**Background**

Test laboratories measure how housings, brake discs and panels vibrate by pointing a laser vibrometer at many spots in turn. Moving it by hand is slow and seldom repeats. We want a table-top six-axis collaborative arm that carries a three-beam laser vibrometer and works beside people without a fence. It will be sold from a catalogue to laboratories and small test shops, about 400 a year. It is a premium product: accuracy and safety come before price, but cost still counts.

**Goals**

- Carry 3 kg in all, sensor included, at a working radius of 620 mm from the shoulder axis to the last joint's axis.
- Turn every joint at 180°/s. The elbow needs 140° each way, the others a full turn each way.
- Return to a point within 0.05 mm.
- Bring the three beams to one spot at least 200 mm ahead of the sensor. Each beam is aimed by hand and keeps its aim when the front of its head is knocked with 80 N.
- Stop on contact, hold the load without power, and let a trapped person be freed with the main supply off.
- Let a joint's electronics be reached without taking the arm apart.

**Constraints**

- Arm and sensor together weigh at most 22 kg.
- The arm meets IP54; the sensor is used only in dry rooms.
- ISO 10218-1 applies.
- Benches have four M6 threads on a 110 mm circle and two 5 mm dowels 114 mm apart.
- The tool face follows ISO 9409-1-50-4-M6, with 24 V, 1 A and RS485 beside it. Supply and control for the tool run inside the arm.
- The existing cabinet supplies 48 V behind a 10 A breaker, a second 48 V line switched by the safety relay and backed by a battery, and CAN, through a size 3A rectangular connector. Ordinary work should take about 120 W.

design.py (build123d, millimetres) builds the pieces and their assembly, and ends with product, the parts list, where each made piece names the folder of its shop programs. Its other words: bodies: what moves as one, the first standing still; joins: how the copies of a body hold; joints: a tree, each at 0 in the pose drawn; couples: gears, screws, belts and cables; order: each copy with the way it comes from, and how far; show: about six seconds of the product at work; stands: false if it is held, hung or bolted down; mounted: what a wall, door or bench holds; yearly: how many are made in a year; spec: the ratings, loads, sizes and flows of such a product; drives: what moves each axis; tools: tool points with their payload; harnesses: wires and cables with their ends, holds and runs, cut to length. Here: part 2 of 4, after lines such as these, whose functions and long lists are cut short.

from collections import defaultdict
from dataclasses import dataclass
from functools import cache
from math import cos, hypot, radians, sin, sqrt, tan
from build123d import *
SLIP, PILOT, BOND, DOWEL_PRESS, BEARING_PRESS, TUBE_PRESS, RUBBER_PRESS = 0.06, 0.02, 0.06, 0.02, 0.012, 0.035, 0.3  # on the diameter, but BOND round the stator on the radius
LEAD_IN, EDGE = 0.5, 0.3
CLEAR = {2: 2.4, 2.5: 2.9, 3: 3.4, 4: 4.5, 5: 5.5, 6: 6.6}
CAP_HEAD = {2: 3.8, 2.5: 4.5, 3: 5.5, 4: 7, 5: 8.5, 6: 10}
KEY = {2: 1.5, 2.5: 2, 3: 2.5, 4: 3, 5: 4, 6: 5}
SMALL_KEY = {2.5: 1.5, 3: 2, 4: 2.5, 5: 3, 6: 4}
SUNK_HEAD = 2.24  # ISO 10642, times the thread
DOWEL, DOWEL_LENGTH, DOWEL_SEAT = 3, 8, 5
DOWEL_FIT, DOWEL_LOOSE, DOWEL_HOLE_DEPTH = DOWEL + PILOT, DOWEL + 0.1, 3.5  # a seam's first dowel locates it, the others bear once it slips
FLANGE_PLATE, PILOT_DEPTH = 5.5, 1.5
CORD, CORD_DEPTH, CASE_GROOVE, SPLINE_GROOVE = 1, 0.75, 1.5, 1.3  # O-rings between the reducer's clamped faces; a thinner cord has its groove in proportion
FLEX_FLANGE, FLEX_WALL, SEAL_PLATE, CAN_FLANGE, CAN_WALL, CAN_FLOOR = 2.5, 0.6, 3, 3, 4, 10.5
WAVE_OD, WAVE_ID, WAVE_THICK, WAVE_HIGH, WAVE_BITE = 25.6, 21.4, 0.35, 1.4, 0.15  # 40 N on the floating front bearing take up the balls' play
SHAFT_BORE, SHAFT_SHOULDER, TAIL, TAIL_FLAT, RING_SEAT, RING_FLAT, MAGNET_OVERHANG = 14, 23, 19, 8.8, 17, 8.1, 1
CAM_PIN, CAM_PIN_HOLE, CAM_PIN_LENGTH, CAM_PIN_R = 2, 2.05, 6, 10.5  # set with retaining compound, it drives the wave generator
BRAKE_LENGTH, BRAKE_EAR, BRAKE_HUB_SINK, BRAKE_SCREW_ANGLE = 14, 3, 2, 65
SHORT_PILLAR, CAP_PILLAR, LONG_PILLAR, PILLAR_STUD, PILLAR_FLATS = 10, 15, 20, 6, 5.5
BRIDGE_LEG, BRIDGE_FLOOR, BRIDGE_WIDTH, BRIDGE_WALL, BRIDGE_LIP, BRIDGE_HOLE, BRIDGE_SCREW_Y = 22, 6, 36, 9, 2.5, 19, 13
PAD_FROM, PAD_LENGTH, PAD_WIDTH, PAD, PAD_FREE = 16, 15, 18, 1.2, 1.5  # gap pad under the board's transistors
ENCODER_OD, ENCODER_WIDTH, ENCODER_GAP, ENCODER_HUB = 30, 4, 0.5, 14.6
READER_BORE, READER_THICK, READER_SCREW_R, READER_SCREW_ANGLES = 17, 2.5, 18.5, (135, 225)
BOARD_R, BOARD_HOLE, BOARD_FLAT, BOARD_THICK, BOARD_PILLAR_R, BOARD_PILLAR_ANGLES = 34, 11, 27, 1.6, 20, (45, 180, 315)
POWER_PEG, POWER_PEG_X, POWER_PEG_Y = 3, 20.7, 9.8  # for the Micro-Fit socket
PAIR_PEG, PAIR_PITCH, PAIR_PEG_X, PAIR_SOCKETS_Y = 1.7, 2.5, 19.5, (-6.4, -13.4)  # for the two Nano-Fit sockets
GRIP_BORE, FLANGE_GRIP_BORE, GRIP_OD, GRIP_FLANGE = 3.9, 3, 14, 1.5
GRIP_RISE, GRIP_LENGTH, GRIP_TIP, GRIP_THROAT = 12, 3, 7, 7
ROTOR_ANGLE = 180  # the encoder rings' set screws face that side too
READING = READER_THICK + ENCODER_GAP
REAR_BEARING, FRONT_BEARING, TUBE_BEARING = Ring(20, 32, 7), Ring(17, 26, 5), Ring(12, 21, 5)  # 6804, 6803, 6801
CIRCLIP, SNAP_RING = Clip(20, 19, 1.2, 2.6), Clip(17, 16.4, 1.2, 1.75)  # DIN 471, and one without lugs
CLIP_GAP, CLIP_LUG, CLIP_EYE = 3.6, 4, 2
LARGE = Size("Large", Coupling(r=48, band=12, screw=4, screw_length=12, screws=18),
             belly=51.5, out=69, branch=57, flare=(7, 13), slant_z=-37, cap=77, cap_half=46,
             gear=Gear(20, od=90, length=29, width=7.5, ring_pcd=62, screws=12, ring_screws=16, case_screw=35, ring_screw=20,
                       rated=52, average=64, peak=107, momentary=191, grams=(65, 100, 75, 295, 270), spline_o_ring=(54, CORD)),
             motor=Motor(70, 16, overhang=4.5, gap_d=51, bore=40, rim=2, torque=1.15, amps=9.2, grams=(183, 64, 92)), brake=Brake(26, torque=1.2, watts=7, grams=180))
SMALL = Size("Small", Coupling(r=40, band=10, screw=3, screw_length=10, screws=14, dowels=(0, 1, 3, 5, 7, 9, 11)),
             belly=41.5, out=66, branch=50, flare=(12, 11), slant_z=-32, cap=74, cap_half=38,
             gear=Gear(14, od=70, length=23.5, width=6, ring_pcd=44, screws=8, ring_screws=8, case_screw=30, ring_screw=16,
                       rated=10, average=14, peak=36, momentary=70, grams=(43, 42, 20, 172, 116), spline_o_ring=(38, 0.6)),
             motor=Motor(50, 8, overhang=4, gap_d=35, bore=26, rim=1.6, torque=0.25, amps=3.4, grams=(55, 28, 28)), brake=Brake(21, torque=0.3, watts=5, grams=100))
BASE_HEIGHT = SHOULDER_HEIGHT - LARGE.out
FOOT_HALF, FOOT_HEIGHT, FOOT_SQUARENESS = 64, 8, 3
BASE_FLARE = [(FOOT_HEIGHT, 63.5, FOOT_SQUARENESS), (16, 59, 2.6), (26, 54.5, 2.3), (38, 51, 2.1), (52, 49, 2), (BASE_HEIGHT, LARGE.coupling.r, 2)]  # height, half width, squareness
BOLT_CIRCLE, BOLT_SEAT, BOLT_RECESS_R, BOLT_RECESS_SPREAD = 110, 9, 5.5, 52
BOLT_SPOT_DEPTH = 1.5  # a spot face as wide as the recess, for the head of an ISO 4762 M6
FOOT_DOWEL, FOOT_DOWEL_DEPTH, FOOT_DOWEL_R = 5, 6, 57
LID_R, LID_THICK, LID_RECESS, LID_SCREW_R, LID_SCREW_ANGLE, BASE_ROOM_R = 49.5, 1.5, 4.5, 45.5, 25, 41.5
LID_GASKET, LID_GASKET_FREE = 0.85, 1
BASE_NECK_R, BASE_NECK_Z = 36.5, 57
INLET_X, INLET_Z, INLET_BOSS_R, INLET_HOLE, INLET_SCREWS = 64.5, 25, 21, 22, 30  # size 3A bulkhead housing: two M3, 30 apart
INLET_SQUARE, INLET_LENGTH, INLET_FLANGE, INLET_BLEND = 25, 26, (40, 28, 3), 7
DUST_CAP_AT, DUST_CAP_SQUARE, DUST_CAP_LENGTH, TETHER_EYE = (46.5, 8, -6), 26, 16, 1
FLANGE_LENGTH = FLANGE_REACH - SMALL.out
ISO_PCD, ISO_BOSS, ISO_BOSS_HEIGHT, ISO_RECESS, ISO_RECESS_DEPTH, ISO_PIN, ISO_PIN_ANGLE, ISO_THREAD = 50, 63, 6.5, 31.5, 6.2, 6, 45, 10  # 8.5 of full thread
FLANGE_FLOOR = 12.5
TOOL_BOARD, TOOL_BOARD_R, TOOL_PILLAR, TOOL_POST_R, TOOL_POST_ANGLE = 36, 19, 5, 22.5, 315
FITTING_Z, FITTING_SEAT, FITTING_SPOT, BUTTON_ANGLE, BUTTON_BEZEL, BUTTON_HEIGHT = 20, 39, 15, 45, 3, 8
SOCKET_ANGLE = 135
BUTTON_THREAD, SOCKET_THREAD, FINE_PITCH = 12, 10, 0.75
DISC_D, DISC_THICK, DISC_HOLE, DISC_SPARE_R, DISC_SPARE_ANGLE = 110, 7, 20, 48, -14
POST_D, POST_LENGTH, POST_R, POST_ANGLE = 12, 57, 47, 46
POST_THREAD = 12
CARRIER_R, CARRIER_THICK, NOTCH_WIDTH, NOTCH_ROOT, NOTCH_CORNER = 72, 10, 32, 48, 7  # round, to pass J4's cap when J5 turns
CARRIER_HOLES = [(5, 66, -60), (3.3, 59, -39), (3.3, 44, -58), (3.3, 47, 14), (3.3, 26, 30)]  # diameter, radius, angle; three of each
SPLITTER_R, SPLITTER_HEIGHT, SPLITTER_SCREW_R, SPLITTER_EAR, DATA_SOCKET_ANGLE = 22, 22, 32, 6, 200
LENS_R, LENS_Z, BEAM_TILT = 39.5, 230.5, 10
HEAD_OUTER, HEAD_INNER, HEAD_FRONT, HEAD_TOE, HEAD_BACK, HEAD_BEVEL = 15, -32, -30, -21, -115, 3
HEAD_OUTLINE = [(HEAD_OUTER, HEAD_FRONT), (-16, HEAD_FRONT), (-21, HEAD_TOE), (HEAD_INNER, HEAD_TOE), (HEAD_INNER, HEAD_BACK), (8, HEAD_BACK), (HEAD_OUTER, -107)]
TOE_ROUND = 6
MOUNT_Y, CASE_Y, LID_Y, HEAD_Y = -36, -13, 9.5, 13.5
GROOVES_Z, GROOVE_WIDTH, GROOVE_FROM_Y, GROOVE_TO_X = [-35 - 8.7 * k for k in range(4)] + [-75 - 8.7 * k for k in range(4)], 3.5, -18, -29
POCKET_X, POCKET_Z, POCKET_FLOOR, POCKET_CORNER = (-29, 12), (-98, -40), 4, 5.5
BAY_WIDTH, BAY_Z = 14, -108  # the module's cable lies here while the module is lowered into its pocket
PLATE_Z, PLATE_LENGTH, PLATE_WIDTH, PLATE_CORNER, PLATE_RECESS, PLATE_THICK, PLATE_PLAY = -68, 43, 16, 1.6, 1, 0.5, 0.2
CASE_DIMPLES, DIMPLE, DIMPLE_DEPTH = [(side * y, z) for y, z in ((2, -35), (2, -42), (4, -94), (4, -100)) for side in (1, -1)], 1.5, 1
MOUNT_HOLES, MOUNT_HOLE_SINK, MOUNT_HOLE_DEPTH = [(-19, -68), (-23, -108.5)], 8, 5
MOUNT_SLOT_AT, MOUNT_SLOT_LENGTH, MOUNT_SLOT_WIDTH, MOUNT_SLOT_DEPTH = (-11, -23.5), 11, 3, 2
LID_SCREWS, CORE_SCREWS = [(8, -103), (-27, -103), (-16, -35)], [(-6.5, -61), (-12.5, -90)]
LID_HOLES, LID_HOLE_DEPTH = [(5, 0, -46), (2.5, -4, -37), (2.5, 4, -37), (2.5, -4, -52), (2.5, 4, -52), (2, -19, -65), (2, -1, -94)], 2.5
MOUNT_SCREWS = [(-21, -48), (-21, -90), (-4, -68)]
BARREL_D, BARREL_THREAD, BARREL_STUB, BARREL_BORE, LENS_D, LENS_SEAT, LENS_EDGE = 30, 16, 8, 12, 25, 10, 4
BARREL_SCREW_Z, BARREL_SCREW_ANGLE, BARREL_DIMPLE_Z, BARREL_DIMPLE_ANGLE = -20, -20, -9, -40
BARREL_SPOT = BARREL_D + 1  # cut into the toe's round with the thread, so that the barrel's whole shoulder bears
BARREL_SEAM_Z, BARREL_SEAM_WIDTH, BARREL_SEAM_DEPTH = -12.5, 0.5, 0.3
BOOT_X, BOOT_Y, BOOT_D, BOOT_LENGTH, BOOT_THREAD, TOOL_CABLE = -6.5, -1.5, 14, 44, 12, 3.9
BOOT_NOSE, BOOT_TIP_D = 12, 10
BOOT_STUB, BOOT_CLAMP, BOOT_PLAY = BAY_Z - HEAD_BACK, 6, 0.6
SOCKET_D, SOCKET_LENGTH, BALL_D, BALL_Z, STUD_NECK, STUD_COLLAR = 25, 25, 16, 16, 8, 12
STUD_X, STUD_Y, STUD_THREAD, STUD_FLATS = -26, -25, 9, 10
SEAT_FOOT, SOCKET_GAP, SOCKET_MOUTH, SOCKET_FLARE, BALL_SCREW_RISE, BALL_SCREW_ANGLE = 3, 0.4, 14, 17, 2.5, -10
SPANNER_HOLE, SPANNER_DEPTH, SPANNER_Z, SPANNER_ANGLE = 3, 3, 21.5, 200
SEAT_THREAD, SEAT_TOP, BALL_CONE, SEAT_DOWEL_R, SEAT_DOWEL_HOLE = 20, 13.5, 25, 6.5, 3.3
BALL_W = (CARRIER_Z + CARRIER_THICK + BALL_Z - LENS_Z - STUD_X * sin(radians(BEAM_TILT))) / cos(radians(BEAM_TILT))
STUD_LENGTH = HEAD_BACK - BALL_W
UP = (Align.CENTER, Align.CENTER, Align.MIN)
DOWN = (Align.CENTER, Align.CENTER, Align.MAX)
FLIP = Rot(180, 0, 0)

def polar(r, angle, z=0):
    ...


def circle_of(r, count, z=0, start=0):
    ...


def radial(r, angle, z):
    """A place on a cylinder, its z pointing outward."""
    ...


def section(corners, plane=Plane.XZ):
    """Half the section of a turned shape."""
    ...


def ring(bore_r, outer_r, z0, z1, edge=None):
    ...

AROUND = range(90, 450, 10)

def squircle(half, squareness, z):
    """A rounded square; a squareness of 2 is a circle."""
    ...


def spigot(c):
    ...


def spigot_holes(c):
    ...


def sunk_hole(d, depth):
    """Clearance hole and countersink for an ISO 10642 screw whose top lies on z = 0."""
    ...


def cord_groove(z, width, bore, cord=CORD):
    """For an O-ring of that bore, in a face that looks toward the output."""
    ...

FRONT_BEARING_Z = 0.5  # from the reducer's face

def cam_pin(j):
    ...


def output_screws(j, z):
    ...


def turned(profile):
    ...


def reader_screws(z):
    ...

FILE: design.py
def make_drive_board():
    """Its top faces the cap, so its x is the joint's -x."""
    with BuildPart() as part:
        with BuildSketch():
            Circle(BOARD_R)
            with Locations((0, BOARD_FLAT + BOARD_R)):
                Rectangle(2 * BOARD_R, 2 * BOARD_R, mode=Mode.SUBTRACT)
            Circle(BOARD_HOLE / 2, mode=Mode.SUBTRACT)
            with Locations(*[polar(BOARD_PILLAR_R, 180 - a) for a in BOARD_PILLAR_ANGLES]):
                Circle(3.2 / 2, mode=Mode.SUBTRACT)
            with Locations((POWER_PEG_X, POWER_PEG_Y)):
                Circle(POWER_PEG / 2, mode=Mode.SUBTRACT)
            with Locations(*[(PAIR_PEG_X, y) for y in PAIR_SOCKETS_Y]), GridLocations(0, PAIR_PITCH, 1, 2):
                Circle(PAIR_PEG / 2, mode=Mode.SUBTRACT)
        extrude(amount=BOARD_THICK)
    return part.part


# ================================================================ bought parts of a joint
def bolted_ring(profile, places, d, groove=None):
    with BuildPart() as part:
        revolve(section(profile), Axis.Z)
        if groove:
            revolve(groove, Axis.Z, mode=Mode.SUBTRACT)
        with Locations(*places):
            Hole(d / 2)
    return part.part


def flexspline(j):
    g, top = j.gear, j.flex_z + FLEX_FLANGE
    r = g.pitch_r - 0.05
    profile = [(g.rim_r, j.flex_z), (g.od / 2, j.flex_z, EDGE), (g.od / 2, top), (r, top, 0.6), (r, j.gear_z - 0.5), (r - FLEX_WALL, j.gear_z - 0.5),
               (r - FLEX_WALL, top - FLEX_WALL, 1), (g.rim_r, top - FLEX_WALL)]
    return bolted_ring(profile, circle_of(g.bolt_r, g.screws, top), CLEAR[3], cord_groove(top, SPLINE_GROOVE, g.case_o_ring))


def circular_spline(j):
    g = j.gear
    return bolted_ring(ring(g.pitch_r, g.ring_r, j.cam_z, j.gear_z, EDGE), output_screws(j, j.gear_z), CLEAR[3], cord_groove(j.gear_z, SPLINE_GROOVE, *g.spline_o_ring))


def d_bore(d, flat):
    with BuildSketch() as sketch:
        Circle(d / 2)
        with Locations((0, flat + d / 2)):
            Rectangle(d, d, mode=Mode.SUBTRACT)
    return sketch.sketch


def wave_generator(j):
    outer, back, front = j.gear.pitch_r - FLEX_WALL - 0.1, j.cam_z, j.gear_z - 0.7
    ball, bore, nose = 0.13 * j.gear.pitch_r, (FRONT_BEARING.journal + PILOT) / 2, j.gear_z + FRONT_BEARING_Z
    track = outer - 0.8 - ball / 2
    with BuildPart() as part:
        revolve(section([(bore, back, EDGE), (outer, back), (outer, front), (track + ball / 2, front), (track + ball / 2, front - 2), (track - ball / 2, front - 2), (track - ball / 2, front),
                         (bore + 0.9, front), (bore + 0.9, nose), (bore, nose)]), Axis.Z)
        with Locations(*circle_of(track, 23, front - 1.8)):
            Sphere(0.47 * ball)
        with Locations(cam_pin(j)):
            Cylinder(CAM_PIN_HOLE / 2, CAM_PIN_LENGTH / 2 + 0.5, align=UP, mode=Mode.SUBTRACT)
    return part.part


def race(j, play):
    """The V between the rings of the crossed roller bearing."""
    r, middle = j.gear.race_r + play, (j.race_z + j.flex_z + FLEX_FLANGE) / 2
    return [(r, middle - 2.5), (r + 2.5, middle), (r, middle + 2.5)]


def output_bearing_outer(j):
    g, back = j.gear, j.flex_z + FLEX_FLANGE
    profile = [(g.od / 2, back, EDGE), (g.race_r + 0.05, back), *race(j, 0.05), (g.race_r + 0.05, j.race_z), (g.od / 2, j.race_z, EDGE)]
    return bolted_ring(profile, circle_of(g.bolt_r, g.screws, back), CLEAR[3])


RING_THREAD = 9


def output_bearing_inner(j):
    """Its rim centres the circular spline."""
    g, back, front = j.gear, j.flex_z + FLEX_FLANGE + 1, j.cam_z
    bore, pilot, rim = g.pitch_r + 0.5, g.ring_r + PILOT / 2, front + PILOT_DEPTH + 0.5
    with BuildPart() as part:
        revolve(section([(bore, back), (g.race_r, back), *race(j, 0), (g.race_r, rim), (pilot, rim, EDGE), (pilot, front), (bore, front)]), Axis.Z)
        revolve(cord_groove(front, SPLINE_GROOVE, *g.spline_o_ring), Axis.Z, mode=Mode.SUBTRACT)
        with Locations(*output_screws(j, front)):
            Cylinder(3 / 2, RING_THREAD, align=DOWN, mode=Mode.SUBTRACT)
    return part.part


def stator(j):
    m = j.motor
    with BuildPart() as part:
        revolve(section(ring(m.gap_d / 2, m.od / 2, 0, m.stack, EDGE)), Axis.Z)
        with PolarLocations(m.gap_d / 2, 18):
            Box(2.4, 1.2, m.stack, align=UP, mode=Mode.SUBTRACT)
    return part.part


def windings(j):
    m = j.motor
    with BuildPart() as part:
        for z in (-m.overhang, m.stack):
            revolve(section(ring(m.gap_d / 2 + 1.3, m.od / 2 - m.rim, z, z + m.overhang, 1)), Axis.Z)
        with Locations((0, 0, -m.overhang), (0, 0, m.stack + m.overhang)), PolarLocations((m.od + m.gap_d) / 4, 18, 10):
            Box(m.od / 5, 1, 1.5 * m.overhang, mode=Mode.SUBTRACT)
    return part.part


def magnet_rotor(j):
    m = j.motor
    with BuildPart() as part:
        revolve(section(ring(m.bore / 2, m.gap_d / 2 - 0.6, -MAGNET_OVERHANG, m.stack + MAGNET_OVERHANG, EDGE)), Axis.Z)
        with PolarLocations(m.gap_d / 2 - 0.6, 20):
            Box(4, 0.5, 4 * m.stack, mode=Mode.SUBTRACT)
    return part.part


def brake_body(b):
    """Back plate, a slot for the friction disc, then armature, springs and coil."""
    hub = TAIL / 2 + 3
    with BuildPart() as part:
        revolve(section([(hub, 0), (b.r, 0), (b.r, -BRAKE_LENGTH, LEAD_IN), (hub, -BRAKE_LENGTH), (hub, -4.1), (b.r - 2, -4.1), (b.r - 2, -1.9), (hub, -1.9)]), Axis.Z)
        with BuildSketch():
            with PolarLocations(b.r + 2.5, 2, BRAKE_SCREW_ANGLE):
                RectangleRounded(9, 7, 2)
            with PolarLocations(b.bolt_r, 2, BRAKE_SCREW_ANGLE):
                Circle(CLEAR[3] / 2, mode=Mode.SUBTRACT)
            Circle(b.r - 1, mode=Mode.SUBTRACT)
        extrude(amount=-BRAKE_EAR)
    return part.part


def brake_disc(b):
    hub = TAIL / 2 + 2.5
    with BuildPart() as part:
        revolve(section([(0, -BRAKE_HUB_SINK), (b.r - 2.5, -BRAKE_HUB_SINK), (b.r - 2.5, -4), (hub, -4), (hub, -9), (0, -9)]), Axis.Z)
        extrude(d_bore(TAIL, TAIL_FLAT + 0.03), -BRAKE_LENGTH, mode=Mode.SUBTRACT)
    return part.part


def encoder_screw(r):
    return radial(r, 90, ENCODER_WIDTH / 2)


def encoder_ring(bore, hub=0):
    """Stops at its reading gap, on a shoulder or with its hub on the tube's bearing. Its set screw bears on a flat."""
    with BuildPart() as part:
        revolve(section(ring(0, ENCODER_OD / 2, 0, ENCODER_WIDTH, EDGE)), Axis.Z)
        Cylinder(ENCODER_HUB / 2, ENCODER_WIDTH + hub, align=UP)
        Hole(bore / 2)
        with Locations(encoder_screw(0)):
            Cylinder(2 / 2, ENCODER_OD, align=UP, mode=Mode.SUBTRACT)
    return part.part


def make_motor_encoder_ring(): return encoder_ring(RING_SEAT)
def make_output_encoder_ring(): return encoder_ring(TUBE_BEARING.bore + 0.01, READING + BRIDGE_FLOOR - TUBE_BEARING.width)


def make_encoder_reader():
    """Reads the track at two opposite places, so that runout cancels."""
    with BuildPart() as part:
        with BuildSketch():
            Circle(ENCODER_OD / 2)
            for angle in READER_SCREW_ANGLES:
                with Locations(polar(READER_SCREW_R / 2, angle)):
                    SlotCenterToCenter(READER_SCREW_R, 5, rotation=angle)
            Circle(READER_BORE / 2, mode=Mode.SUBTRACT)
            with Locations(*reader_screws(0)):
                Circle(CLEAR[2] / 2, mode=Mode.SUBTRACT)
        extrude(amount=READER_THICK)
    return part.part


def raceway(b, r):
    middle, wide, narrow, deep = b.width / 2, b.width / 4, b.width / 8, r - b.width / 10
    return [(r, middle - wide), (deep, middle - narrow), (deep, middle + narrow), (r, middle + wide)]


def inner_ring(b):
    return turned([(b.bore / 2, 0, EDGE), (b.track_r, 0), *raceway(b, b.track_r), (b.track_r, b.width), (b.bore / 2, b.width, EDGE)])


def outer_ring(b):
    face, track, sunk = b.od / 2 - b.wall, b.track_r + 0.05, 0.3
    return turned([(b.od / 2, 0, EDGE), (face, 0), (face, sunk), (track, sunk), *raceway(b, track), (track, b.width - sunk), (face, b.width - sunk), (face, b.width), (b.od / 2, b.width, EDGE)])


def make_circlip():
    r, across = CIRCLIP.groove / 2, (CLIP_GAP + CLIP_LUG) / 2
    with BuildPart() as part:
        with BuildSketch():
            with Locations((0, 0.2 * CIRCLIP.height)):
                Circle(r + 0.8 * CIRCLIP.height)
            Rectangle(CLIP_GAP + 2 * CLIP_LUG, 2 * r, align=(Align.CENTER, Align.MAX))
            Circle(r + CLIP_LUG, mode=Mode.INTERSECT)
            Circle(r, mode=Mode.SUBTRACT)
            Rectangle(CLIP_GAP, 2 * r, align=(Align.CENTER, Align.MAX), mode=Mode.SUBTRACT)
            with Locations((0, -sqrt((r + CLIP_LUG - CLIP_EYE) ** 2 - across ** 2))), GridLocations(2 * across, 0, 2, 1):
                Circle(CLIP_EYE / 2, mode=Mode.SUBTRACT)
        extrude(amount=CIRCLIP.thick)
    return part.part


def make_snap_ring():
    r = SNAP_RING.groove / 2
    with BuildPart() as part:
        with BuildSketch():
            Circle(r + SNAP_RING.height)
            Circle(r, mode=Mode.SUBTRACT)
            Rectangle(CLIP_GAP / 2, 2 * r, align=(Align.CENTER, Align.MAX), mode=Mode.SUBTRACT)
        extrude(amount=SNAP_RING.thick)
    return part.part


def lip_seal(s):
    """Its open side, toward the grease, is up."""
    lip, case, top = s.bore / 2 - RUBBER_PRESS, (s.od + RUBBER_PRESS) / 2, s.width - 0.4
    return turned([(lip + 0.8, 0), (case, 0, EDGE), (case, s.width), (case - 1, s.width), (case - 1, 1), (lip + 1.6, 1), (lip + 1.3, top), (lip + 0.4, top), (lip, top - 0.8)])


def o_ring(bore, cord=CORD):
    with BuildPart() as part:
        Torus((bore + cord) / 2, cord / 2)
    return part.part


def grommet(bore):
    """Slit on one side. It is folded round the bus and pressed into the board's hole. Only its tip grips, and the wires twist freely up to there."""
    neck, top, tip = (BOARD_HOLE + RUBBER_PRESS) / 2, BOARD_THICK + GRIP_FLANGE, BOARD_THICK + GRIP_RISE
    return turned([(GRIP_THROAT / 2, -GRIP_FLANGE, LEAD_IN), (neck + 0.6, -GRIP_FLANGE, 0.8), (neck + 0.6, 0), (neck, 0), (neck, BOARD_THICK),
                   (GRIP_OD / 2, BOARD_THICK), (GRIP_OD / 2, top, LEAD_IN), (BOARD_HOLE / 2, top), (GRIP_TIP / 2, tip, LEAD_IN), (bore / 2, tip, LEAD_IN), (bore / 2, tip - GRIP_LENGTH)])


TIE_MOUNT = (16, 6, 4)


def make_tie_mount():
    with BuildPart() as part:
        Box(*TIE_MOUNT, align=UP)
        chamfer(part.edges().filter_by(Axis.Y).group_by(Axis.Z)[-1], 3)
        with Locations((0, 0, TIE_MOUNT[2] / 2)):
            Box(4, TIE_MOUNT[1], 1.6, mode=Mode.SUBTRACT)
    return part.part


def make_gap_pad():
    with BuildPart() as part:
        Box(PAD_LENGTH, PAD_WIDTH, PAD_FREE, align=(Align.MIN, Align.CENTER, Align.MAX))
    return part.part


def make_wave_washer():
    wave = (WAVE_HIGH - WAVE_THICK) / 2 + WAVE_BITE
    rims = [Edge.make_spline([polar(d / 2, a, wave + wave * cos(radians(3 * a))) for a in AROUND], periodic=True) for d in (WAVE_ID, WAVE_OD)]
    with BuildPart() as part:
        extrude(Face.make_surface_from_curves(*rims), WAVE_THICK, dir=(0, 0, 1))
    return part.part


# ================================================================ base
INLET = Location(Plane(origin=(-INLET_X, 0, INLET_Z), x_dir=(0, 0, 1), z_dir=(-1, 0, 0)))
INLET_THREAD, LID_THREAD, LUG_R, EARTH_SCREW, TIE_POST = 8, 8, 16, (0, 34, 16), (0, -33, 27)


def bolt_recess():
    """Opens outward and upward from a bolt's seat."""
    with BuildPart() as part:
        for z, r in ((BOLT_SEAT, BOLT_RECESS_R), (BASE_HEIGHT - 8, BOLT_RECESS_R + 0.9)):
            with BuildSketch(Plane.XY.offset(z)):
                with BuildLine():
                    back = CenterArc((0, 0), r, 90 + BOLT_RECESS_SPREAD, 180 - 2 * BOLT_RECESS_SPREAD)
                    Polyline(back @ 1, back @ 1 + Vector(polar(40, -BOLT_RECESS_SPREAD)), back @ 0 + Vector(polar(40, BOLT_RECESS_SPREAD)), back @ 0)
                make_face()
        loft(ruled=True)
    return part.part


def flare_x(y, z):
    """Where the base's skin lies on the inlet's side."""
    low, high = next(rows for rows in zip(BASE_FLARE, BASE_FLARE[1:]) if z <= rows[1][0])
    _, half, n = (a + (b - a) * (z - low[0]) / (high[0] - low[0]) for a, b in zip(low, high))
    return -(half ** n - abs(y) ** n) ** (1 / n)


def inlet_blend():
    """The fillet round the inlet's boss, which runs out toward the foot."""
    with BuildPart() as part:
        for angle, drop in [(0, 14), (0, 7), *((a, 0) for a in range(0, 181, 30)), (180, 7), (180, 14)]:
            out, root = Vector(0, *polar(1, angle)[:2]), Vector(-INLET_X, 0, 0)
            for _ in range(3):
                root = Vector(0, 0, INLET_Z - drop) + out * (INLET_BOSS_R + (INLET_X + root.X) / 6)
                root.X = flare_x(root.Y, root.Z)
            size = min(INLET_BLEND, 0.7 * (INLET_X + root.X))
            toe = root + out * size
            toe.X = flare_x(toe.Y, toe.Z) + 0.5
            crest, heel = root - (size, 0, 0) - out * (size / 6 + 0.3), root + (3, 0, 0) - out * 3
            add(Face(Wire([Edge.make_bezier(crest, root, toe), Edge.make_line(toe, heel), Edge.make_line(heel, crest)])))
        loft()
    return part.part


def base_skin(stock=0):
    recess, blend = bolt_recess(), inlet_blend()
    with BuildPart() as part:
        loft([Face(squircle(half, n, z)) for z, half, n in BASE_FLARE])
        loft([Face(squircle(FOOT_HALF + stock / 16, FOOT_SQUARENESS, -stock)), Face(squircle(BASE_FLARE[0][1], FOOT_SQUARENESS, FOOT_HEIGHT))])
        for x, r in ((INLET_X + stock, INLET_BOSS_R - stock / 6), (INLET_X - 30, INLET_BOSS_R + 5)):
            with BuildSketch(Plane.YZ.offset(-x)):
                with BuildLine():
                    top = CenterArc((0, INLET_Z), r, 0, 180)
                    Polyline(top @ 1, (-r - 0.6, -stock), (r + 0.6, -stock), top @ 0)
                make_face()
        loft(ruled=True)
        add(blend)
        with PolarLocations(BOLT_CIRCLE / 2, 4, 45):
            add(recess, mode=Mode.SUBTRACT)
    return part.part


def base_room(past=1):
    """The room under J1, with lugs for the earth screw and for a post that takes the cable tie"""
    c = LARGE.coupling
    top = BASE_HEIGHT + c.length
    slope = (BASE_ROOM_R - BASE_NECK_R) / BASE_NECK_Z
    with BuildPart() as part:
        revolve(section([(0, -past), (BASE_ROOM_R + slope * past, -past), (BASE_NECK_R, BASE_NECK_Z), (c.bore, BASE_HEIGHT - 4), (c.bore, top + past), (0, top + past)]), Axis.Z)
        with Locations((0, BASE_ROOM_R, EARTH_SCREW[2]), (0, -BASE_ROOM_R, TIE_POST[2])):
            Cone(LUG_R, 1, 3 * LUG_R, align=UP, mode=Mode.SUBTRACT)
    return part.part


def make_base():
    c = LARGE.coupling
    skin, room, stub, holes = base_skin(), base_room(), spigot(c), spigot_holes(c)
    with BuildPart() as part:
        add(skin)
        with Locations((0, 0, BASE_HEIGHT)):
            add(stub)
            add(holes, mode=Mode.SUBTRACT)
        add(room, mode=Mode.SUBTRACT)
        Cylinder(LID_R + 0.5, LID_RECESS, align=UP, mode=Mode.SUBTRACT)
        with Locations(*circle_of(LID_SCREW_R, 4, LID_RECESS, LID_SCREW_ANGLE)):
            Cylinder(3 / 2, LID_THREAD, align=UP, mode=Mode.SUBTRACT)
        for lug, d in ((EARTH_SCREW, 4), (TIE_POST, 3)):
            with Locations(lug):
                Cylinder(d / 2, LID_THREAD + 1, align=UP, mode=Mode.SUBTRACT)
        with PolarLocations(BOLT_CIRCLE / 2, 4, 45):
            Cylinder(CLEAR[6] / 2, BOLT_SEAT + 1, align=UP, mode=Mode.SUBTRACT)
            with Locations((0, 0, BOLT_SEAT)):
                Cylinder(BOLT_RECESS_R, BOLT_SPOT_DEPTH, align=DOWN, mode=Mode.SUBTRACT)
        with PolarLocations(FOOT_DOWEL_R, 2, 90):
            Cylinder(FOOT_DOWEL / 2, FOOT_DOWEL_DEPTH, align=UP, mode=Mode.SUBTRACT)
        with Locations(INLET):
            Cylinder(INLET_HOLE / 2, INLET_X / 2, align=DOWN, mode=Mode.SUBTRACT)
            with GridLocations(INLET_SCREWS, 0, 2, 1):
                Cylinder(3 / 2, INLET_THREAD, align=DOWN, mode=Mode.SUBTRACT)
    return part.part


def make_base_lid():
    return bolted_ring(ring(0, LID_R, 0, LID_THICK), circle_of(LID_SCREW_R, 4, 0, LID_SCREW_ANGLE), CLEAR[3])


def make_base_gasket():
    return bolted_ring(ring(BASE_ROOM_R, LID_R, 0, LID_GASKET_FREE), circle_of(LID_SCREW_R, 4, 0, LID_SCREW_ANGLE), CLEAR[3])


def make_inlet_housing():
    length, width, thick = INLET_FLANGE
    with BuildPart() as part:
        with BuildSketch():
            RectangleRounded(length, width, 8)
        extrude(amount=thick)
        with BuildSketch():
            RectangleRounded(INLET_SQUARE - 1.5, INLET_SQUARE, 3)
        extrude(amount=INLET_LENGTH)
        with Locations(Pos(0, 0, INLET_LENGTH / 2) * Rot(90, 0, 0)):
            Cylinder(2, INLET_SQUARE + 5)
        with BuildSketch():
            RectangleRounded(19, 19, 2)
            with GridLocations(INLET_SCREWS, 0, 2, 1):
                Circle(CLEAR[3] / 2)
        extrude(amount=INLET_LENGTH, mode=Mode.SUBTRACT)
    return part.part


def make_inlet_insert():
    with BuildPart() as part:
        with BuildSketch():
            RectangleRounded(19, 19, 2)
        extrude(amount=INLET_LENGTH - 10)
        with Locations((0, 0, 0), *circle_of(6, 7)):
            Cylinder(0.8, INLET_LENGTH - 2, align=UP)
    return part.part


def make_inlet_latch():
    """A stirrup with a hook on each side."""
    hook = [(-4, 9), (4, 9), (8, 20), (13, 24), (14.5, 39), (11, 38), (-8, 37), (-10, 34), (-8, 32), (3, 32), (5, 29), (3, 26), (-9, 26), (-9, 22)]
    with BuildPart() as part:
        with BuildSketch(Plane.XZ):
            with BuildLine():
                Polyline(hook, close=True)
            make_face()
            with Locations((0, INLET_LENGTH / 2)):
                Circle(2, mode=Mode.SUBTRACT)
        extrude(amount=INLET_SQUARE / 2 + 1.5, both=True)
        with Locations((INLET_SQUARE / 2 - 0.5, 0, 0)):
            Box(2 * INLET_SQUARE, INLET_SQUARE + 0.4, 2 * INLET_LENGTH, align=(Align.MAX, Align.CENTER, Align.MIN), mode=Mode.SUBTRACT)
    return part.part


def make_dust_cap():
    z, eye = INLET_FLANGE[2], INLET_SCREWS / 2
    with BuildPart() as part:
        with BuildSketch(Plane(origin=DUST_CAP_AT)):
            RectangleRounded(DUST_CAP_SQUARE, DUST_CAP_SQUARE + 2, 3)
        extrude(amount=DUST_CAP_LENGTH)
        with Locations(Pos(DUST_CAP_AT) * Pos(0, 0, DUST_CAP_LENGTH / 2) * Rot(90, 0, 0)):
            Cylinder(2, DUST_CAP_SQUARE + 7)  # pegs for the latch
        with BuildSketch(Plane.XY.offset(z)), Locations((eye, 0)):
            Circle(3)
            with Locations((4, 0)):
                Rectangle(6, 2.5)
            Circle(CLEAR[3] / 2, mode=Mode.SUBTRACT)
        extrude(amount=TETHER_EYE)
        with BuildLine() as path:
            Spline((eye + 5.5, 0, z + 1.2), Vector(DUST_CAP_AT) + (1 - DUST_CAP_SQUARE / 2, -5, 1.6), tangents=[(1, 0, 0), (1, 0, 0)])
        with BuildSketch(Plane(origin=path.line @ 0, z_dir=(1, 0, 0))):
            Circle(1.4)
        sweep(path=path.line)
        with BuildSketch(Plane(origin=DUST_CAP_AT).offset(2)):
            RectangleRounded(DUST_CAP_SQUARE - 2.4, DUST_CAP_SQUARE - 0.8, 2)
        extrude(amount=DUST_CAP_LENGTH, mode=Mode.SUBTRACT)
    return part.part


# ================================================================ tool flange; its z starts at the seam
FLANGE_ROOM, PILLAR_THREAD = FLANGE_LENGTH - FLANGE_FLOOR, PILLAR_STUD + 1
TOOL_POST = Pos(polar(TOOL_POST_R, TOOL_POST_ANGLE, FLANGE_ROOM))
TOOL_FLANGE_PROFILE = [(0, FLANGE_ROOM), (SMALL.coupling.bore, FLANGE_ROOM), (SMALL.coupling.bore, -SMALL.coupling.length, EDGE),
                       (SMALL.coupling.spigot, -SMALL.coupling.length, LEAD_IN), (SMALL.coupling.spigot, 0), (SMALL.coupling.r, 0, EDGE),
                       (SMALL.coupling.r, FLANGE_LENGTH - ISO_BOSS_HEIGHT, 1), (ISO_BOSS / 2, FLANGE_LENGTH - ISO_BOSS_HEIGHT), (ISO_BOSS / 2, FLANGE_LENGTH, LEAD_IN),
                       (ISO_RECESS / 2, FLANGE_LENGTH, LEAD_IN), (ISO_RECESS / 2, FLANGE_LENGTH - ISO_RECESS_DEPTH), (0, FLANGE_LENGTH - ISO_RECESS_DEPTH)]
FITTINGS = [(BUTTON_THREAD, radial(FITTING_SEAT, BUTTON_ANGLE, FITTING_Z)), (SOCKET_THREAD, radial(FITTING_SEAT, SOCKET_ANGLE, FITTING_Z))]


def make_tool_flange():
    holes = spigot_holes(SMALL.coupling)
    with BuildPart() as part:
        revolve(section(TOOL_FLANGE_PROFILE), Axis.Z)
        add(FLIP * holes, mode=Mode.SUBTRACT)
        with Locations(*circle_of(ISO_PCD / 2, 4, FLANGE_LENGTH)):
            Cylinder(6 / 2, ISO_THREAD, align=DOWN, mode=Mode.SUBTRACT)
        with Locations(polar(ISO_PCD / 2, ISO_PIN_ANGLE, FLANGE_LENGTH)):
            Cylinder(ISO_PIN / 2, ISO_RECESS_DEPTH, align=DOWN, mode=Mode.SUBTRACT)
        with Locations(*circle_of(TOOL_BOARD_R, 4, FLANGE_ROOM)):
            Cylinder(2.5 / 2, PILLAR_THREAD, align=UP, mode=Mode.SUBTRACT)
        with Locations(TOOL_POST):
            Cylinder(3 / 2, PILLAR_THREAD, align=UP, mode=Mode.SUBTRACT)
        for thread, place in FITTINGS:
            with Locations(place):
                Cylinder(FITTING_SPOT / 2, 2, align=UP, mode=Mode.SUBTRACT)
                Cylinder(thread / 2, 14, align=DOWN, mode=Mode.SUBTRACT)
    return part.part


def make_tool_board():
    with BuildPart() as part:
        with BuildSketch():
            RectangleRounded(TOOL_BOARD, TOOL_BOARD, 3)
            with PolarLocations(TOOL_BOARD_R, 4, 45):
                Circle(2.7 / 2, mode=Mode.SUBTRACT)
        extrude(amount=BOARD_THICK)
    return part.part


FITTING_BODY = 10


def make_guide_button():
    return turned([(0, -FITTING_BODY), (BUTTON_THREAD / 2, -FITTING_BODY), (BUTTON_THREAD / 2, 0), (7, 0), (7, BUTTON_BEZEL, LEAD_IN), (4.5, BUTTON_BEZEL),
                   (4.5, BUTTON_HEIGHT, 1), (0, BUTTON_HEIGHT)])


def make_tool_socket():
    return turned([(0, -FITTING_BODY), (SOCKET_THREAD / 2, -FITTING_BODY), (SOCKET_THREAD / 2, 0), (6.5, 0), (6.5, 3, LEAD_IN), (4, 3), (4, -4), (0, -4)])


PLUG_RISE, PLUG_REACH = 22, 20


def make_tool_plug():
    with BuildPart() as part:
        revolve(section([(0, -4), (4, -4), (4, 3.5), (5.5, 3.5), (5.5, 12), (5, 12), (5, PLUG_RISE + 5, 1), (0, PLUG_RISE + 5)]), Axis.Z)
        with Locations(Pos(0, 0, PLUG_RISE) * Rot(0, -90, 0)):
            Cone(4.5, 3.5, PLUG_REACH, align=UP)
    return part.part


# ================================================================ laser tool
DISC_PILOT, DISC_PIN_DEPTH = 3, 4
DISC_PROFILE = [(DISC_HOLE / 2, -DISC_PILOT), (ISO_RECESS / 2 - SLIP / 2, -DISC_PILOT, LEAD_IN), (ISO_RECESS / 2 - SLIP / 2, 0), (DISC_D / 2, 0, LEAD_IN),
                (DISC_D / 2, DISC_THICK, LEAD_IN), (DISC_HOLE / 2, DISC_THICK)]


def post_places(z):
    return circle_of(POST_R, 3, z, POST_ANGLE)


def make_adapter_disc():
    flange_hole, post_hole = sunk_hole(6, DISC_THICK), sunk_hole(5, DISC_THICK)
    with BuildPart() as part:
        revolve(section(DISC_PROFILE), Axis.Z)
        with Locations(*circle_of(ISO_PCD / 2, 4, DISC_THICK)):
            add(flange_hole, mode=Mode.SUBTRACT)
        with Locations(*[place * FLIP for place in post_places(0)]):
            add(post_hole, mode=Mode.SUBTRACT)
        with PolarLocations(DISC_SPARE_R, 3, DISC_SPARE_ANGLE):
            Hole(CLEAR[6] / 2)
        with Locations(polar(ISO_PCD / 2, ISO_PIN_ANGLE)):
            Cylinder((ISO_PIN - DOWEL_PRESS) / 2, DISC_PIN_DEPTH, align=UP, mode=Mode.SUBTRACT)
    return part.part


POST_PROFILE = ring(0, POST_D / 2, 0, POST_LENGTH, LEAD_IN)


def make_post():
    with BuildPart() as part:
        revolve(section(POST_PROFILE), Axis.Z)
        with Locations((0, 0, 0), (0, 0, POST_LENGTH - POST_THREAD)):
            Cylinder(5 / 2, POST_THREAD, align=UP, mode=Mode.SUBTRACT)
    return part.part


HEADS = [Rot(0, 0, 120 * k) * Pos(LENS_R, 0, LENS_Z) * Rot(0, -BEAM_TILT, 0) for k in range(3)]

BALL = Pos(STUD_X, STUD_Y, BALL_W)
SOCKET_SPOTS = [tuple((head * BALL).position)[:2] for head in HEADS]
SEATS = [Pos(*spot, CARRIER_THICK) * Rot(0, 0, 120 * k) for k, spot in enumerate(SOCKET_SPOTS)]
SEAT_DOWEL = Pos(SEAT_DOWEL_R, 0, 0)


def carrier_outline():
    with BuildSketch() as sketch:
        Circle(CARRIER_R)
        with PolarLocations(NOTCH_ROOT, 3):
            Rectangle(NOTCH_ROOT, NOTCH_WIDTH, align=(Align.MIN, Align.CENTER), mode=Mode.SUBTRACT)
        fillet(sketch.vertices(), NOTCH_CORNER)
    return sketch.sketch


def make_carrier_plate():
    large, small = sunk_hole(5, CARRIER_THICK), sunk_hole(4, CARRIER_THICK)
    with BuildPart() as part:
        extrude(carrier_outline(), CARRIER_THICK)
        with Locations(*post_places(CARRIER_THICK), *[Pos(*spot) * FLIP for spot in SOCKET_SPOTS]):
            add(large, mode=Mode.SUBTRACT)
        with Locations(*circle_of(SPLITTER_SCREW_R, 3, CARRIER_THICK)):
            add(small, mode=Mode.SUBTRACT)
        for d, r, angle in CARRIER_HOLES:
            with PolarLocations(r, 3, angle):
                Hole(d / 2)
        with Locations(*[seat * SEAT_DOWEL for seat in SEATS]):
            Cylinder(SEAT_DOWEL_HOLE / 2, DOWEL_HOLE_DEPTH, align=DOWN, mode=Mode.SUBTRACT)
    return part.part


def make_splitter():
    """Powers and clocks the three heads. Their signals leave by its M12 D socket (IEC 61076-2-101) for the analyser's own cable."""
    with BuildPart() as part:
        with BuildSketch(), PolarLocations(SPLITTER_SCREW_R / 2, 3):
            SlotCenterToCenter(SPLITTER_SCREW_R, 10)
        extrude(amount=-SPLITTER_EAR)
        revolve(section(ring(0, SPLITTER_R, -SPLITTER_HEIGHT, 0, 1)), Axis.Z)
        with Locations(radial(SPLITTER_R + 10, DATA_SOCKET_ANGLE, 9 - SPLITTER_HEIGHT)):
            Cylinder(15 / 2, 12, align=DOWN)
            Cylinder(12 / 2, 8, align=DOWN, mode=Mode.SUBTRACT)
            Cylinder(8 / 2, 8, align=DOWN)
        with PolarLocations(SPLITTER_SCREW_R, 3):
            Hole(4 / 2)
    return part.part


def cone_r(z):
    """The ball lies between two cones. Tightened to 17 N m, the socket pulls 3.8 kN, and at a friction of 0.15 they hold 14 N m, or 100 N at the barrel"""
    return (BALL_D / 2 - abs(z - BALL_Z) * sin(radians(BALL_CONE))) / cos(radians(BALL_CONE))


THREAD_RELIEF = (2, 0.7)  # width and depth
SEAT_FLOOR, SOCKET_THREAD_END, SOCKET_CONE_Z = BALL_Z - BALL_D / 2 - 0.5, SEAT_TOP + 1, BALL_Z + 0.2
MOUTH_Z = BALL_Z + (cone_r(BALL_Z) - SOCKET_MOUTH / 2) / tan(radians(BALL_CONE))
BALL_SEAT_PROFILE = [(0, 0), (SOCKET_D / 2, 0, LEAD_IN), (SOCKET_D / 2, SEAT_FOOT, EDGE), (SEAT_THREAD / 2, SEAT_FOOT), (SEAT_THREAD / 2, SEAT_TOP, 0.7),
                     (cone_r(SEAT_TOP), SEAT_TOP, EDGE), (cone_r(SEAT_FLOOR), SEAT_FLOOR), (0, SEAT_FLOOR)]
BALL_SOCKET_PROFILE = [(SEAT_THREAD / 2 - 0.5, SEAT_FOOT + SOCKET_GAP), (SOCKET_D / 2, SEAT_FOOT + SOCKET_GAP, EDGE), (SOCKET_D / 2, SOCKET_LENGTH, 1), (SOCKET_FLARE / 2, SOCKET_LENGTH),
                       (SOCKET_MOUTH / 2, MOUTH_Z + 0.5), (SOCKET_MOUTH / 2, MOUTH_Z), (cone_r(SOCKET_CONE_Z), SOCKET_CONE_Z), (SEAT_THREAD / 2 - 0.5, SOCKET_CONE_Z)]


def make_ball_seat():
    width, depth = THREAD_RELIEF
    with BuildPart() as part:
        revolve(section(BALL_SEAT_PROFILE), Axis.Z)
        revolve(section(ring(SEAT_THREAD / 2 - depth, SEAT_THREAD / 2, SEAT_FOOT, SEAT_FOOT + width)), Axis.Z, mode=Mode.SUBTRACT)
        Hole(5 / 2)
        with Locations(SEAT_DOWEL):
            Cylinder((DOWEL - DOWEL_PRESS) / 2, DOWEL_SEAT, align=UP, mode=Mode.SUBTRACT)
    return part.part


def ball_screws(r):
    """Three set screws lock the socket once the head is aimed."""
    return [radial(r, BALL_SCREW_ANGLE + 120 * k, BALL_Z + BALL_SCREW_RISE) for k in range(3)]


SPANNER_PLACE = radial(SOCKET_D / 2, SPANNER_ANGLE, SPANNER_Z)


def make_ball_socket():
    """A clamp nut, tightened with a pin spanner. Its mouth is smaller than the ball, which stays in when it is slack."""
    with BuildPart() as part:
        revolve(section(BALL_SOCKET_PROFILE), Axis.Z)
        Cylinder(SEAT_THREAD / 2, SOCKET_THREAD_END, align=UP, mode=Mode.SUBTRACT)
        with Locations(*ball_screws(BALL_D / 4)):
            Cylinder(4 / 2, SOCKET_D / 2, align=UP, mode=Mode.SUBTRACT)
        with Locations(SPANNER_PLACE):
            Cylinder(SPANNER_HOLE / 2, SPANNER_DEPTH, align=DOWN, mode=Mode.SUBTRACT)
    return part.part


STUD_COLLAR_LENGTH, BALL_FLAT_R = 6, 3.5
STUD_NECK_Z, BALL_FLAT_Z = sqrt(BALL_D ** 2 - STUD_NECK ** 2) / 2, -sqrt(BALL_D ** 2 / 4 - BALL_FLAT_R ** 2)
STUD_COLLAR_Z, STUD_TIP, STUD_ROOT = STUD_LENGTH - STUD_COLLAR_LENGTH, STUD_LENGTH + STUD_THREAD, 6 / 2 - THREAD_RELIEF[1]
STUD_SHANK = [(STUD_NECK / 2, STUD_NECK_Z), (STUD_NECK / 2, STUD_COLLAR_Z - 2), (STUD_COLLAR / 2, STUD_COLLAR_Z), (STUD_COLLAR / 2, STUD_LENGTH), (STUD_ROOT, STUD_LENGTH),
              (STUD_ROOT, STUD_LENGTH + THREAD_RELIEF[0]), (6 / 2, STUD_LENGTH + THREAD_RELIEF[0]), (6 / 2, STUD_TIP - THREAD_RELIEF[1]), (STUD_ROOT, STUD_TIP), (0, STUD_TIP)]


def make_ball_stud():
    with BuildPart() as part:
        with BuildSketch(Plane.XZ):
            with BuildLine():
                ThreePointArc((BALL_FLAT_R, BALL_FLAT_Z), (BALL_D / 2, 0), STUD_SHANK[0])
                Polyline(*STUD_SHANK, (0, BALL_FLAT_Z), (BALL_FLAT_R, BALL_FLAT_Z))
            make_face()
        revolve(axis=Axis.Z)
        with Locations((0, 0, STUD_COLLAR_Z - 2)), GridLocations(STUD_FLATS + 4, 0, 2, 1):
            Box(4, STUD_COLLAR, STUD_COLLAR_LENGTH + 2, align=UP, mode=Mode.SUBTRACT)
    return part.part


def head_plane(y):
    """Sketch x and y are the head's x and z; the normal is -y."""
    return Plane.XZ.offset(-y)


def head_place(x, y, z):
    """A place on a head whose z points along +y."""
    return Pos(x, y, z) * Rot(-90, 0, 0)


def head_outline(y):
    with BuildSketch(head_plane(y)) as sketch:
        with BuildLine():
            Polyline(HEAD_OUTLINE, close=True)
        make_face()
        fillet(sketch.vertices().sort_by_distance((*HEAD_OUTLINE[1], 0))[0], TOE_ROUND)
    return sketch.sketch


def head_pocket(y, inset=0):
    with BuildSketch(head_plane(y)) as sketch, Locations((sum(POCKET_X) / 2, sum(POCKET_Z) / 2)):
        RectangleRounded(POCKET_X[1] - POCKET_X[0] - 2 * inset, POCKET_Z[1] - POCKET_Z[0] - 2 * inset, POCKET_CORNER)
    return sketch.sketch


def cable_bay(y):
    with BuildSketch(head_plane(y)) as sketch, Locations((BOOT_X, POCKET_Z[0])):
        RectangleRounded(BAY_WIDTH, 2 * (POCKET_Z[0] - BAY_Z), POCKET_CORNER)
    return sketch.sketch


PLATE_SEAT = radial(HEAD_OUTER - PLATE_RECESS, 0, PLATE_Z)


def plate_outline(inset=0):
    with BuildSketch() as sketch:
        RectangleRounded(PLATE_LENGTH - 2 * inset, PLATE_WIDTH - 2 * inset, PLATE_CORNER - inset)
    return sketch.sketch


def make_head_plate():
    with BuildPart() as part:
        extrude(plate_outline(PLATE_PLAY), PLATE_THICK)
    return part.part


def outer_edge(part, y):
    return part.edges().filter_by(Axis.Z).sort_by_distance((HEAD_OUTER, y, (HEAD_FRONT + HEAD_BACK) / 2))[0]


HEAD_THREAD = 8


def make_head_mount():
    with BuildPart() as part:
        extrude(head_outline(CASE_Y), CASE_Y - MOUNT_Y, dir=(0, -1, 0))
        chamfer(outer_edge(part, MOUNT_Y), HEAD_BEVEL)
        for z in GROOVES_Z:
            extrude(section([(HEAD_OUTER, GROOVE_FROM_Y), (GROOVE_TO_X, MOUNT_Y), (HEAD_OUTER, MOUNT_Y)], Plane.XY.offset(z)), GROOVE_WIDTH / 2, both=True, mode=Mode.SUBTRACT)
        with Locations(*[head_place(x, CASE_Y, z) for x, z in MOUNT_SCREWS]):
            Cylinder(3 / 2, HEAD_THREAD, align=DOWN, mode=Mode.SUBTRACT)
        with Locations((STUD_X, STUD_Y, HEAD_BACK)):
            Cylinder(6 / 2, STUD_THREAD + 2, align=UP, mode=Mode.SUBTRACT)
        with Locations(*[head_place(x, MOUNT_Y, z) * FLIP for x, z in MOUNT_HOLES]):
            CounterSinkHole(CLEAR[4] / 2, MOUNT_HOLE_SINK / 2, MOUNT_HOLE_DEPTH, 90)
        with BuildSketch(Plane.XY.offset(HEAD_FRONT)), Locations(MOUNT_SLOT_AT):
            SlotOverall(MOUNT_SLOT_LENGTH, MOUNT_SLOT_WIDTH, rotation=90)
        extrude(amount=MOUNT_SLOT_DEPTH, both=True, mode=Mode.SUBTRACT)
    return part.part


def make_head_case():
    hole = sunk_hole(3, POCKET_FLOOR)
    with BuildPart() as part:
        extrude(head_outline(LID_Y), LID_Y - CASE_Y, dir=(0, -1, 0))
        for room in (head_pocket(LID_Y), cable_bay(LID_Y)):
            extrude(room, LID_Y - CASE_Y - POCKET_FLOOR, dir=(0, -1, 0), mode=Mode.SUBTRACT)
        extrude(PLATE_SEAT * plate_outline(), PLATE_RECESS, mode=Mode.SUBTRACT)
        with Locations(*[Pos(0, y, 0) * radial(HEAD_OUTER, 0, z) for y, z in CASE_DIMPLES]):
            Cylinder(DIMPLE / 2, DIMPLE_DEPTH, align=DOWN, mode=Mode.SUBTRACT)
        with Locations(*[head_place(x, CASE_Y + POCKET_FLOOR, z) for x, z in MOUNT_SCREWS]):
            add(hole, mode=Mode.SUBTRACT)
        with Locations(*[head_place(x, LID_Y, z) for x, z in LID_SCREWS]):
            Cylinder(3 / 2, HEAD_THREAD, align=DOWN, mode=Mode.SUBTRACT)
        with Locations((0, 0, POCKET_Z[1] - 2)):
            Cylinder(BARREL_THREAD / 2, HEAD_FRONT - POCKET_Z[1] + 2, align=UP, mode=Mode.SUBTRACT)
        with Locations((0, 0, HEAD_FRONT)):
            Cylinder(BARREL_SPOT / 2, TOE_ROUND, align=UP, mode=Mode.SUBTRACT)
        with Locations((BOOT_X, BOOT_Y, HEAD_BACK)):
            Cylinder(BOOT_THREAD / 2, BOOT_STUB + POCKET_CORNER, align=UP, mode=Mode.SUBTRACT)
    return part.part


def make_head_lid():
    hole = sunk_hole(3, HEAD_Y - LID_Y)
    with BuildPart() as part:
        extrude(head_outline(HEAD_Y), HEAD_Y - LID_Y, dir=(0, -1, 0))
        chamfer(outer_edge(part, HEAD_Y), HEAD_BEVEL)
        with Locations(*[head_place(x, HEAD_Y, z) for x, z in LID_SCREWS + CORE_SCREWS]):
            add(hole, mode=Mode.SUBTRACT)
        for d, x, z in LID_HOLES:
            with Locations(head_place(x, HEAD_Y, z)):
                Cylinder(d / 2, LID_HOLE_DEPTH, align=DOWN, mode=Mode.SUBTRACT)
    return part.part


BARREL_PROFILE = [(BARREL_BORE / 2, HEAD_FRONT - BARREL_STUB), (BARREL_THREAD / 2, HEAD_FRONT - BARREL_STUB, 0.7), (BARREL_THREAD / 2, HEAD_FRONT),
                  (BARREL_D / 2, HEAD_FRONT, 1), (BARREL_D / 2, 0, LEAD_IN), (LENS_D / 2 + 0.05, 0, EDGE), (LENS_D / 2 + 0.05, -LENS_SEAT), (LENS_D / 2 - 1.5, -LENS_SEAT),
                  (LENS_D / 2 - 1.5, -LENS_SEAT - 3), (8, -LENS_SEAT - 6), (8, BARREL_SCREW_Z - 4), (BARREL_BORE / 2, BARREL_SCREW_Z - 4)]
LENS_RING_PROFILE = ring(LENS_D / 2 - 1.2, LENS_D / 2, LENS_EDGE - LENS_SEAT, LENS_EDGE - LENS_SEAT + 2.5)
BARREL_DIMPLE = radial(BARREL_D / 2, BARREL_DIMPLE_ANGLE, BARREL_DIMPLE_Z)
CELL_D = 14


def barrel_screws(r):
    """Four set screws centre the beam expander's cell."""
    return [radial(r, BARREL_SCREW_ANGLE + 90 * k, BARREL_SCREW_Z) for k in range(4)]


def make_lens_barrel():
    width, depth = THREAD_RELIEF
    with BuildPart() as part:
        revolve(section(BARREL_PROFILE), Axis.Z)
        revolve(section(ring(BARREL_THREAD / 2 - depth, BARREL_THREAD / 2, HEAD_FRONT - width, HEAD_FRONT)), Axis.Z, mode=Mode.SUBTRACT)
        revolve(section(ring(BARREL_D / 2 - BARREL_SEAM_DEPTH, BARREL_D / 2, BARREL_SEAM_Z - BARREL_SEAM_WIDTH, BARREL_SEAM_Z)), Axis.Z, mode=Mode.SUBTRACT)
        with Locations(*barrel_screws(BARREL_BORE / 2)):
            Cylinder(3 / 2, BARREL_D / 2, align=UP, mode=Mode.SUBTRACT)
        with Locations(BARREL_DIMPLE):
            Cylinder(DIMPLE / 2, DIMPLE_DEPTH, align=DOWN, mode=Mode.SUBTRACT)
    return part.part


def make_lens_ring(): return turned(LENS_RING_PROFILE)
def make_expander_cell(): return turned(ring(0, CELL_D / 2, BARREL_SCREW_Z - 4, BARREL_SCREW_Z + 4, EDGE))


def make_lens():
    r, front = LENS_D / 2, LENS_EDGE - LENS_SEAT
    with BuildPart() as part:
        with BuildSketch(Plane.XZ):
            with BuildLine():
                Polyline((0, front + 1), (0, -LENS_SEAT), (r - EDGE, -LENS_SEAT), (r, EDGE - LENS_SEAT), (r, front), (r - 1.3, front))
                TangentArc((0, front + 1), (r - 1.3, front), tangent=(1, 0))
            make_face()
        revolve(axis=Axis.Z)
    return part.part


CORE_INSET, CORE_THICK = 2, 17


def make_interferometer():
    with BuildPart() as part:
        extrude(head_pocket(LID_Y, CORE_INSET), CORE_THICK, dir=(0, -1, 0))
        with Locations(*[head_place(x, LID_Y, z) for x, z in CORE_SCREWS]):
            Cylinder(3 / 2, HEAD_THREAD, align=DOWN, mode=Mode.SUBTRACT)
        with Locations((0, 0, POCKET_Z[1] - CORE_INSET)):
            Cylinder(3, 2, align=DOWN, mode=Mode.SUBTRACT)  # the beam's window
    return part.part


def make_cable_boot():
    clamp, bore = TOOL_CABLE / 2, (TOOL_CABLE + BOOT_PLAY) / 2
    return turned([(bore, BOOT_STUB), (BOOT_THREAD / 2, BOOT_STUB), (BOOT_THREAD / 2, 0), (BOOT_D / 2, 0), (BOOT_D / 2, BOOT_NOSE - BOOT_LENGTH), (BOOT_TIP_D / 2, -BOOT_LENGTH, 1),
                   (bore, -BOOT_LENGTH), (bore, -BOOT_CLAMP - 1), (clamp, -BOOT_CLAMP), (clamp, 0), (bore, 1)])


# ================================================================ standard parts
def keyed(profile, key, top, depth):
    with BuildPart() as part:
        revolve(section(profile), Axis.Z)
        with BuildSketch(Plane.XY.offset(top)):
            RegularPolygon(key / 2, 6, major_radius=False)
        extrude(amount=-depth, mode=Mode.SUBTRACT)
    return part.part


def shank(d, length):
    return [(0, -length), (d / 2, -length, 0.1 * d)]


def cap_screw(d, length):
    return keyed(shank(d, length) + [(d / 2, 0), (CAP_HEAD[d] / 2, 0), (CAP_HEAD[d] / 2, d, 0.08 * d), (0, d)], KEY[d], d, 0.55 * d)


def sunk_screw(d, length):
    head = SUNK_HEAD * d / 2
    return keyed(shank(d, length) + [(d / 2, d / 2 - head), (head, 0), (0, 0)], SMALL_KEY[d], 0, 0.44 * d)


def button_screw(d, length):
    return keyed(shank(d, length) + [(d / 2, 0), (0.95 * d, 0), (0.95 * d, 0.1 * d), (0.75 * d, 0.38 * d), (0.42 * d, 0.55 * d), (0, 0.55 * d)], SMALL_KEY[d], 0.55 * d, 0.35 * d)


SET_POINT = 0.19  # chamfer of a flat point, times the thread


def set_screw(d, length):
    return keyed([(0, -length), (d / 2, -length, SET_POINT * d), (d / 2, 0, 0.1 * d), (0, 0)], d / 2, 0, d / 2)


def dowel(d, length):
    return turned(ring(0, d / 2, 0, length, 0.1 * d))


def pillar(d, length, flats=PILLAR_FLATS):
    with BuildPart() as part:
        with BuildSketch():
            RegularPolygon(flats / 2, 6, major_radius=False)
        extrude(amount=length)
        Cylinder(d / 2, PILLAR_STUD, align=DOWN)
        with Locations((0, 0, length)):
            Cylinder(d / 2, min(length - 0.5, 7), align=DOWN, mode=Mode.SUBTRACT)
    return part.part


# ================================================================ places, bodies and order of assembly
AT, BODIES, JOINS = defaultdict(list), defaultdict(list), []
JOINTS, COUPLES, DRIVES, HARNESSES = [], [], [], []
FRONT, BACK = (0, 0, 1), (0, 0, -1)


def point(frame, *p):
    return [round(v, 4) for v in (frame * Pos(*p)).position]


def way(frame, v):
    return [round(c, 6) for c in (frame * Pos(*v)).position - frame.position]


def put(piece, place, body, **joins):
    """Adds a copy and gives its name; a keyword is a join to another copy."""
    AT[piece].append(place)
    name = f"{piece}-{len(AT[piece])}"
    BODIES[body].append(name)
    JOINS.extend([name, other, how] for how, other in joins.items())
    return name


def place_of(name):
    piece, _, number = name.rpartition("-")
    return AT[piece][int(number) - 1]


class Bench:
    """The steps of one sub-assembly; directions are given in its frame."""

    def __init__(self, name, frame, body):
        self.name, self.frame, self.body, self.steps = name, frame, body, []

    def step(self, names, side, travel):
        self.steps.append({"put": names, **({"from": way(self.frame, side), "travel": travel} if side else {})})

    def fit(self, piece, place=Location(), side=None, travel=60, body=None, **joins):
        name = put(piece, self.frame * place, body or self.body, **joins)
        self.step([name], side, travel)
        return name

    def fit_all(self, piece, places, side, travel=60, body=None):
        names = [put(piece, self.frame * place, body or self.body) for place in places]
        self.step(names, side, travel)
        return names

    def fit_radial(self, piece, places, body=None):
        return [self.fit(piece, place, way(place, FRONT), 16, body) for place in places]

    def spring_on(self, piece, place, body):
        self.steps.append({"put": [put(piece, self.frame * place, body)], "in_place": "opened"})

    def take(self, other, side=None, travel=60):
        self.steps.append({"group": other.name, "steps": other.steps})
        self.step(["@" + other.name], side, travel)


def fit_bearing(bench, name, z, inner_body, outer_body, side, shaft=None, seat=None):
    """It is pressed onto its shaft or into its seat."""
    rings = [put(f"{name} {which} ring", bench.frame * Pos(0, 0, z), body, **({"press": tight} if tight else {}))
             for which, body, tight in (("inner", inner_body, shaft), ("outer", outer_body, seat))]
    bench.step(rings, side, 40)
    return rings[0]


def fit_o_ring(bench, z, bore, cord=CORD, body=None):
    bench.fit(f"O-ring {bore}x{cord}", Pos(0, 0, z - CORD_DEPTH * cord / CORD / 2), FRONT, body=body)


def fit_encoder_ring(bench, piece, z, flat, body):
    place = Pos(0, 0, z) * Rot(0, 0, ROTOR_ANGLE)
    bench.fit(piece, place, BACK, body=body)
    bench.fit_radial("Set screw M2x5", [place * encoder_screw(flat + 5)], body)


ENCODER_WIRES = [("+3V3", "red"), ("GND", "black"), ("SCK", "yellow"), ("MISO", "green")]
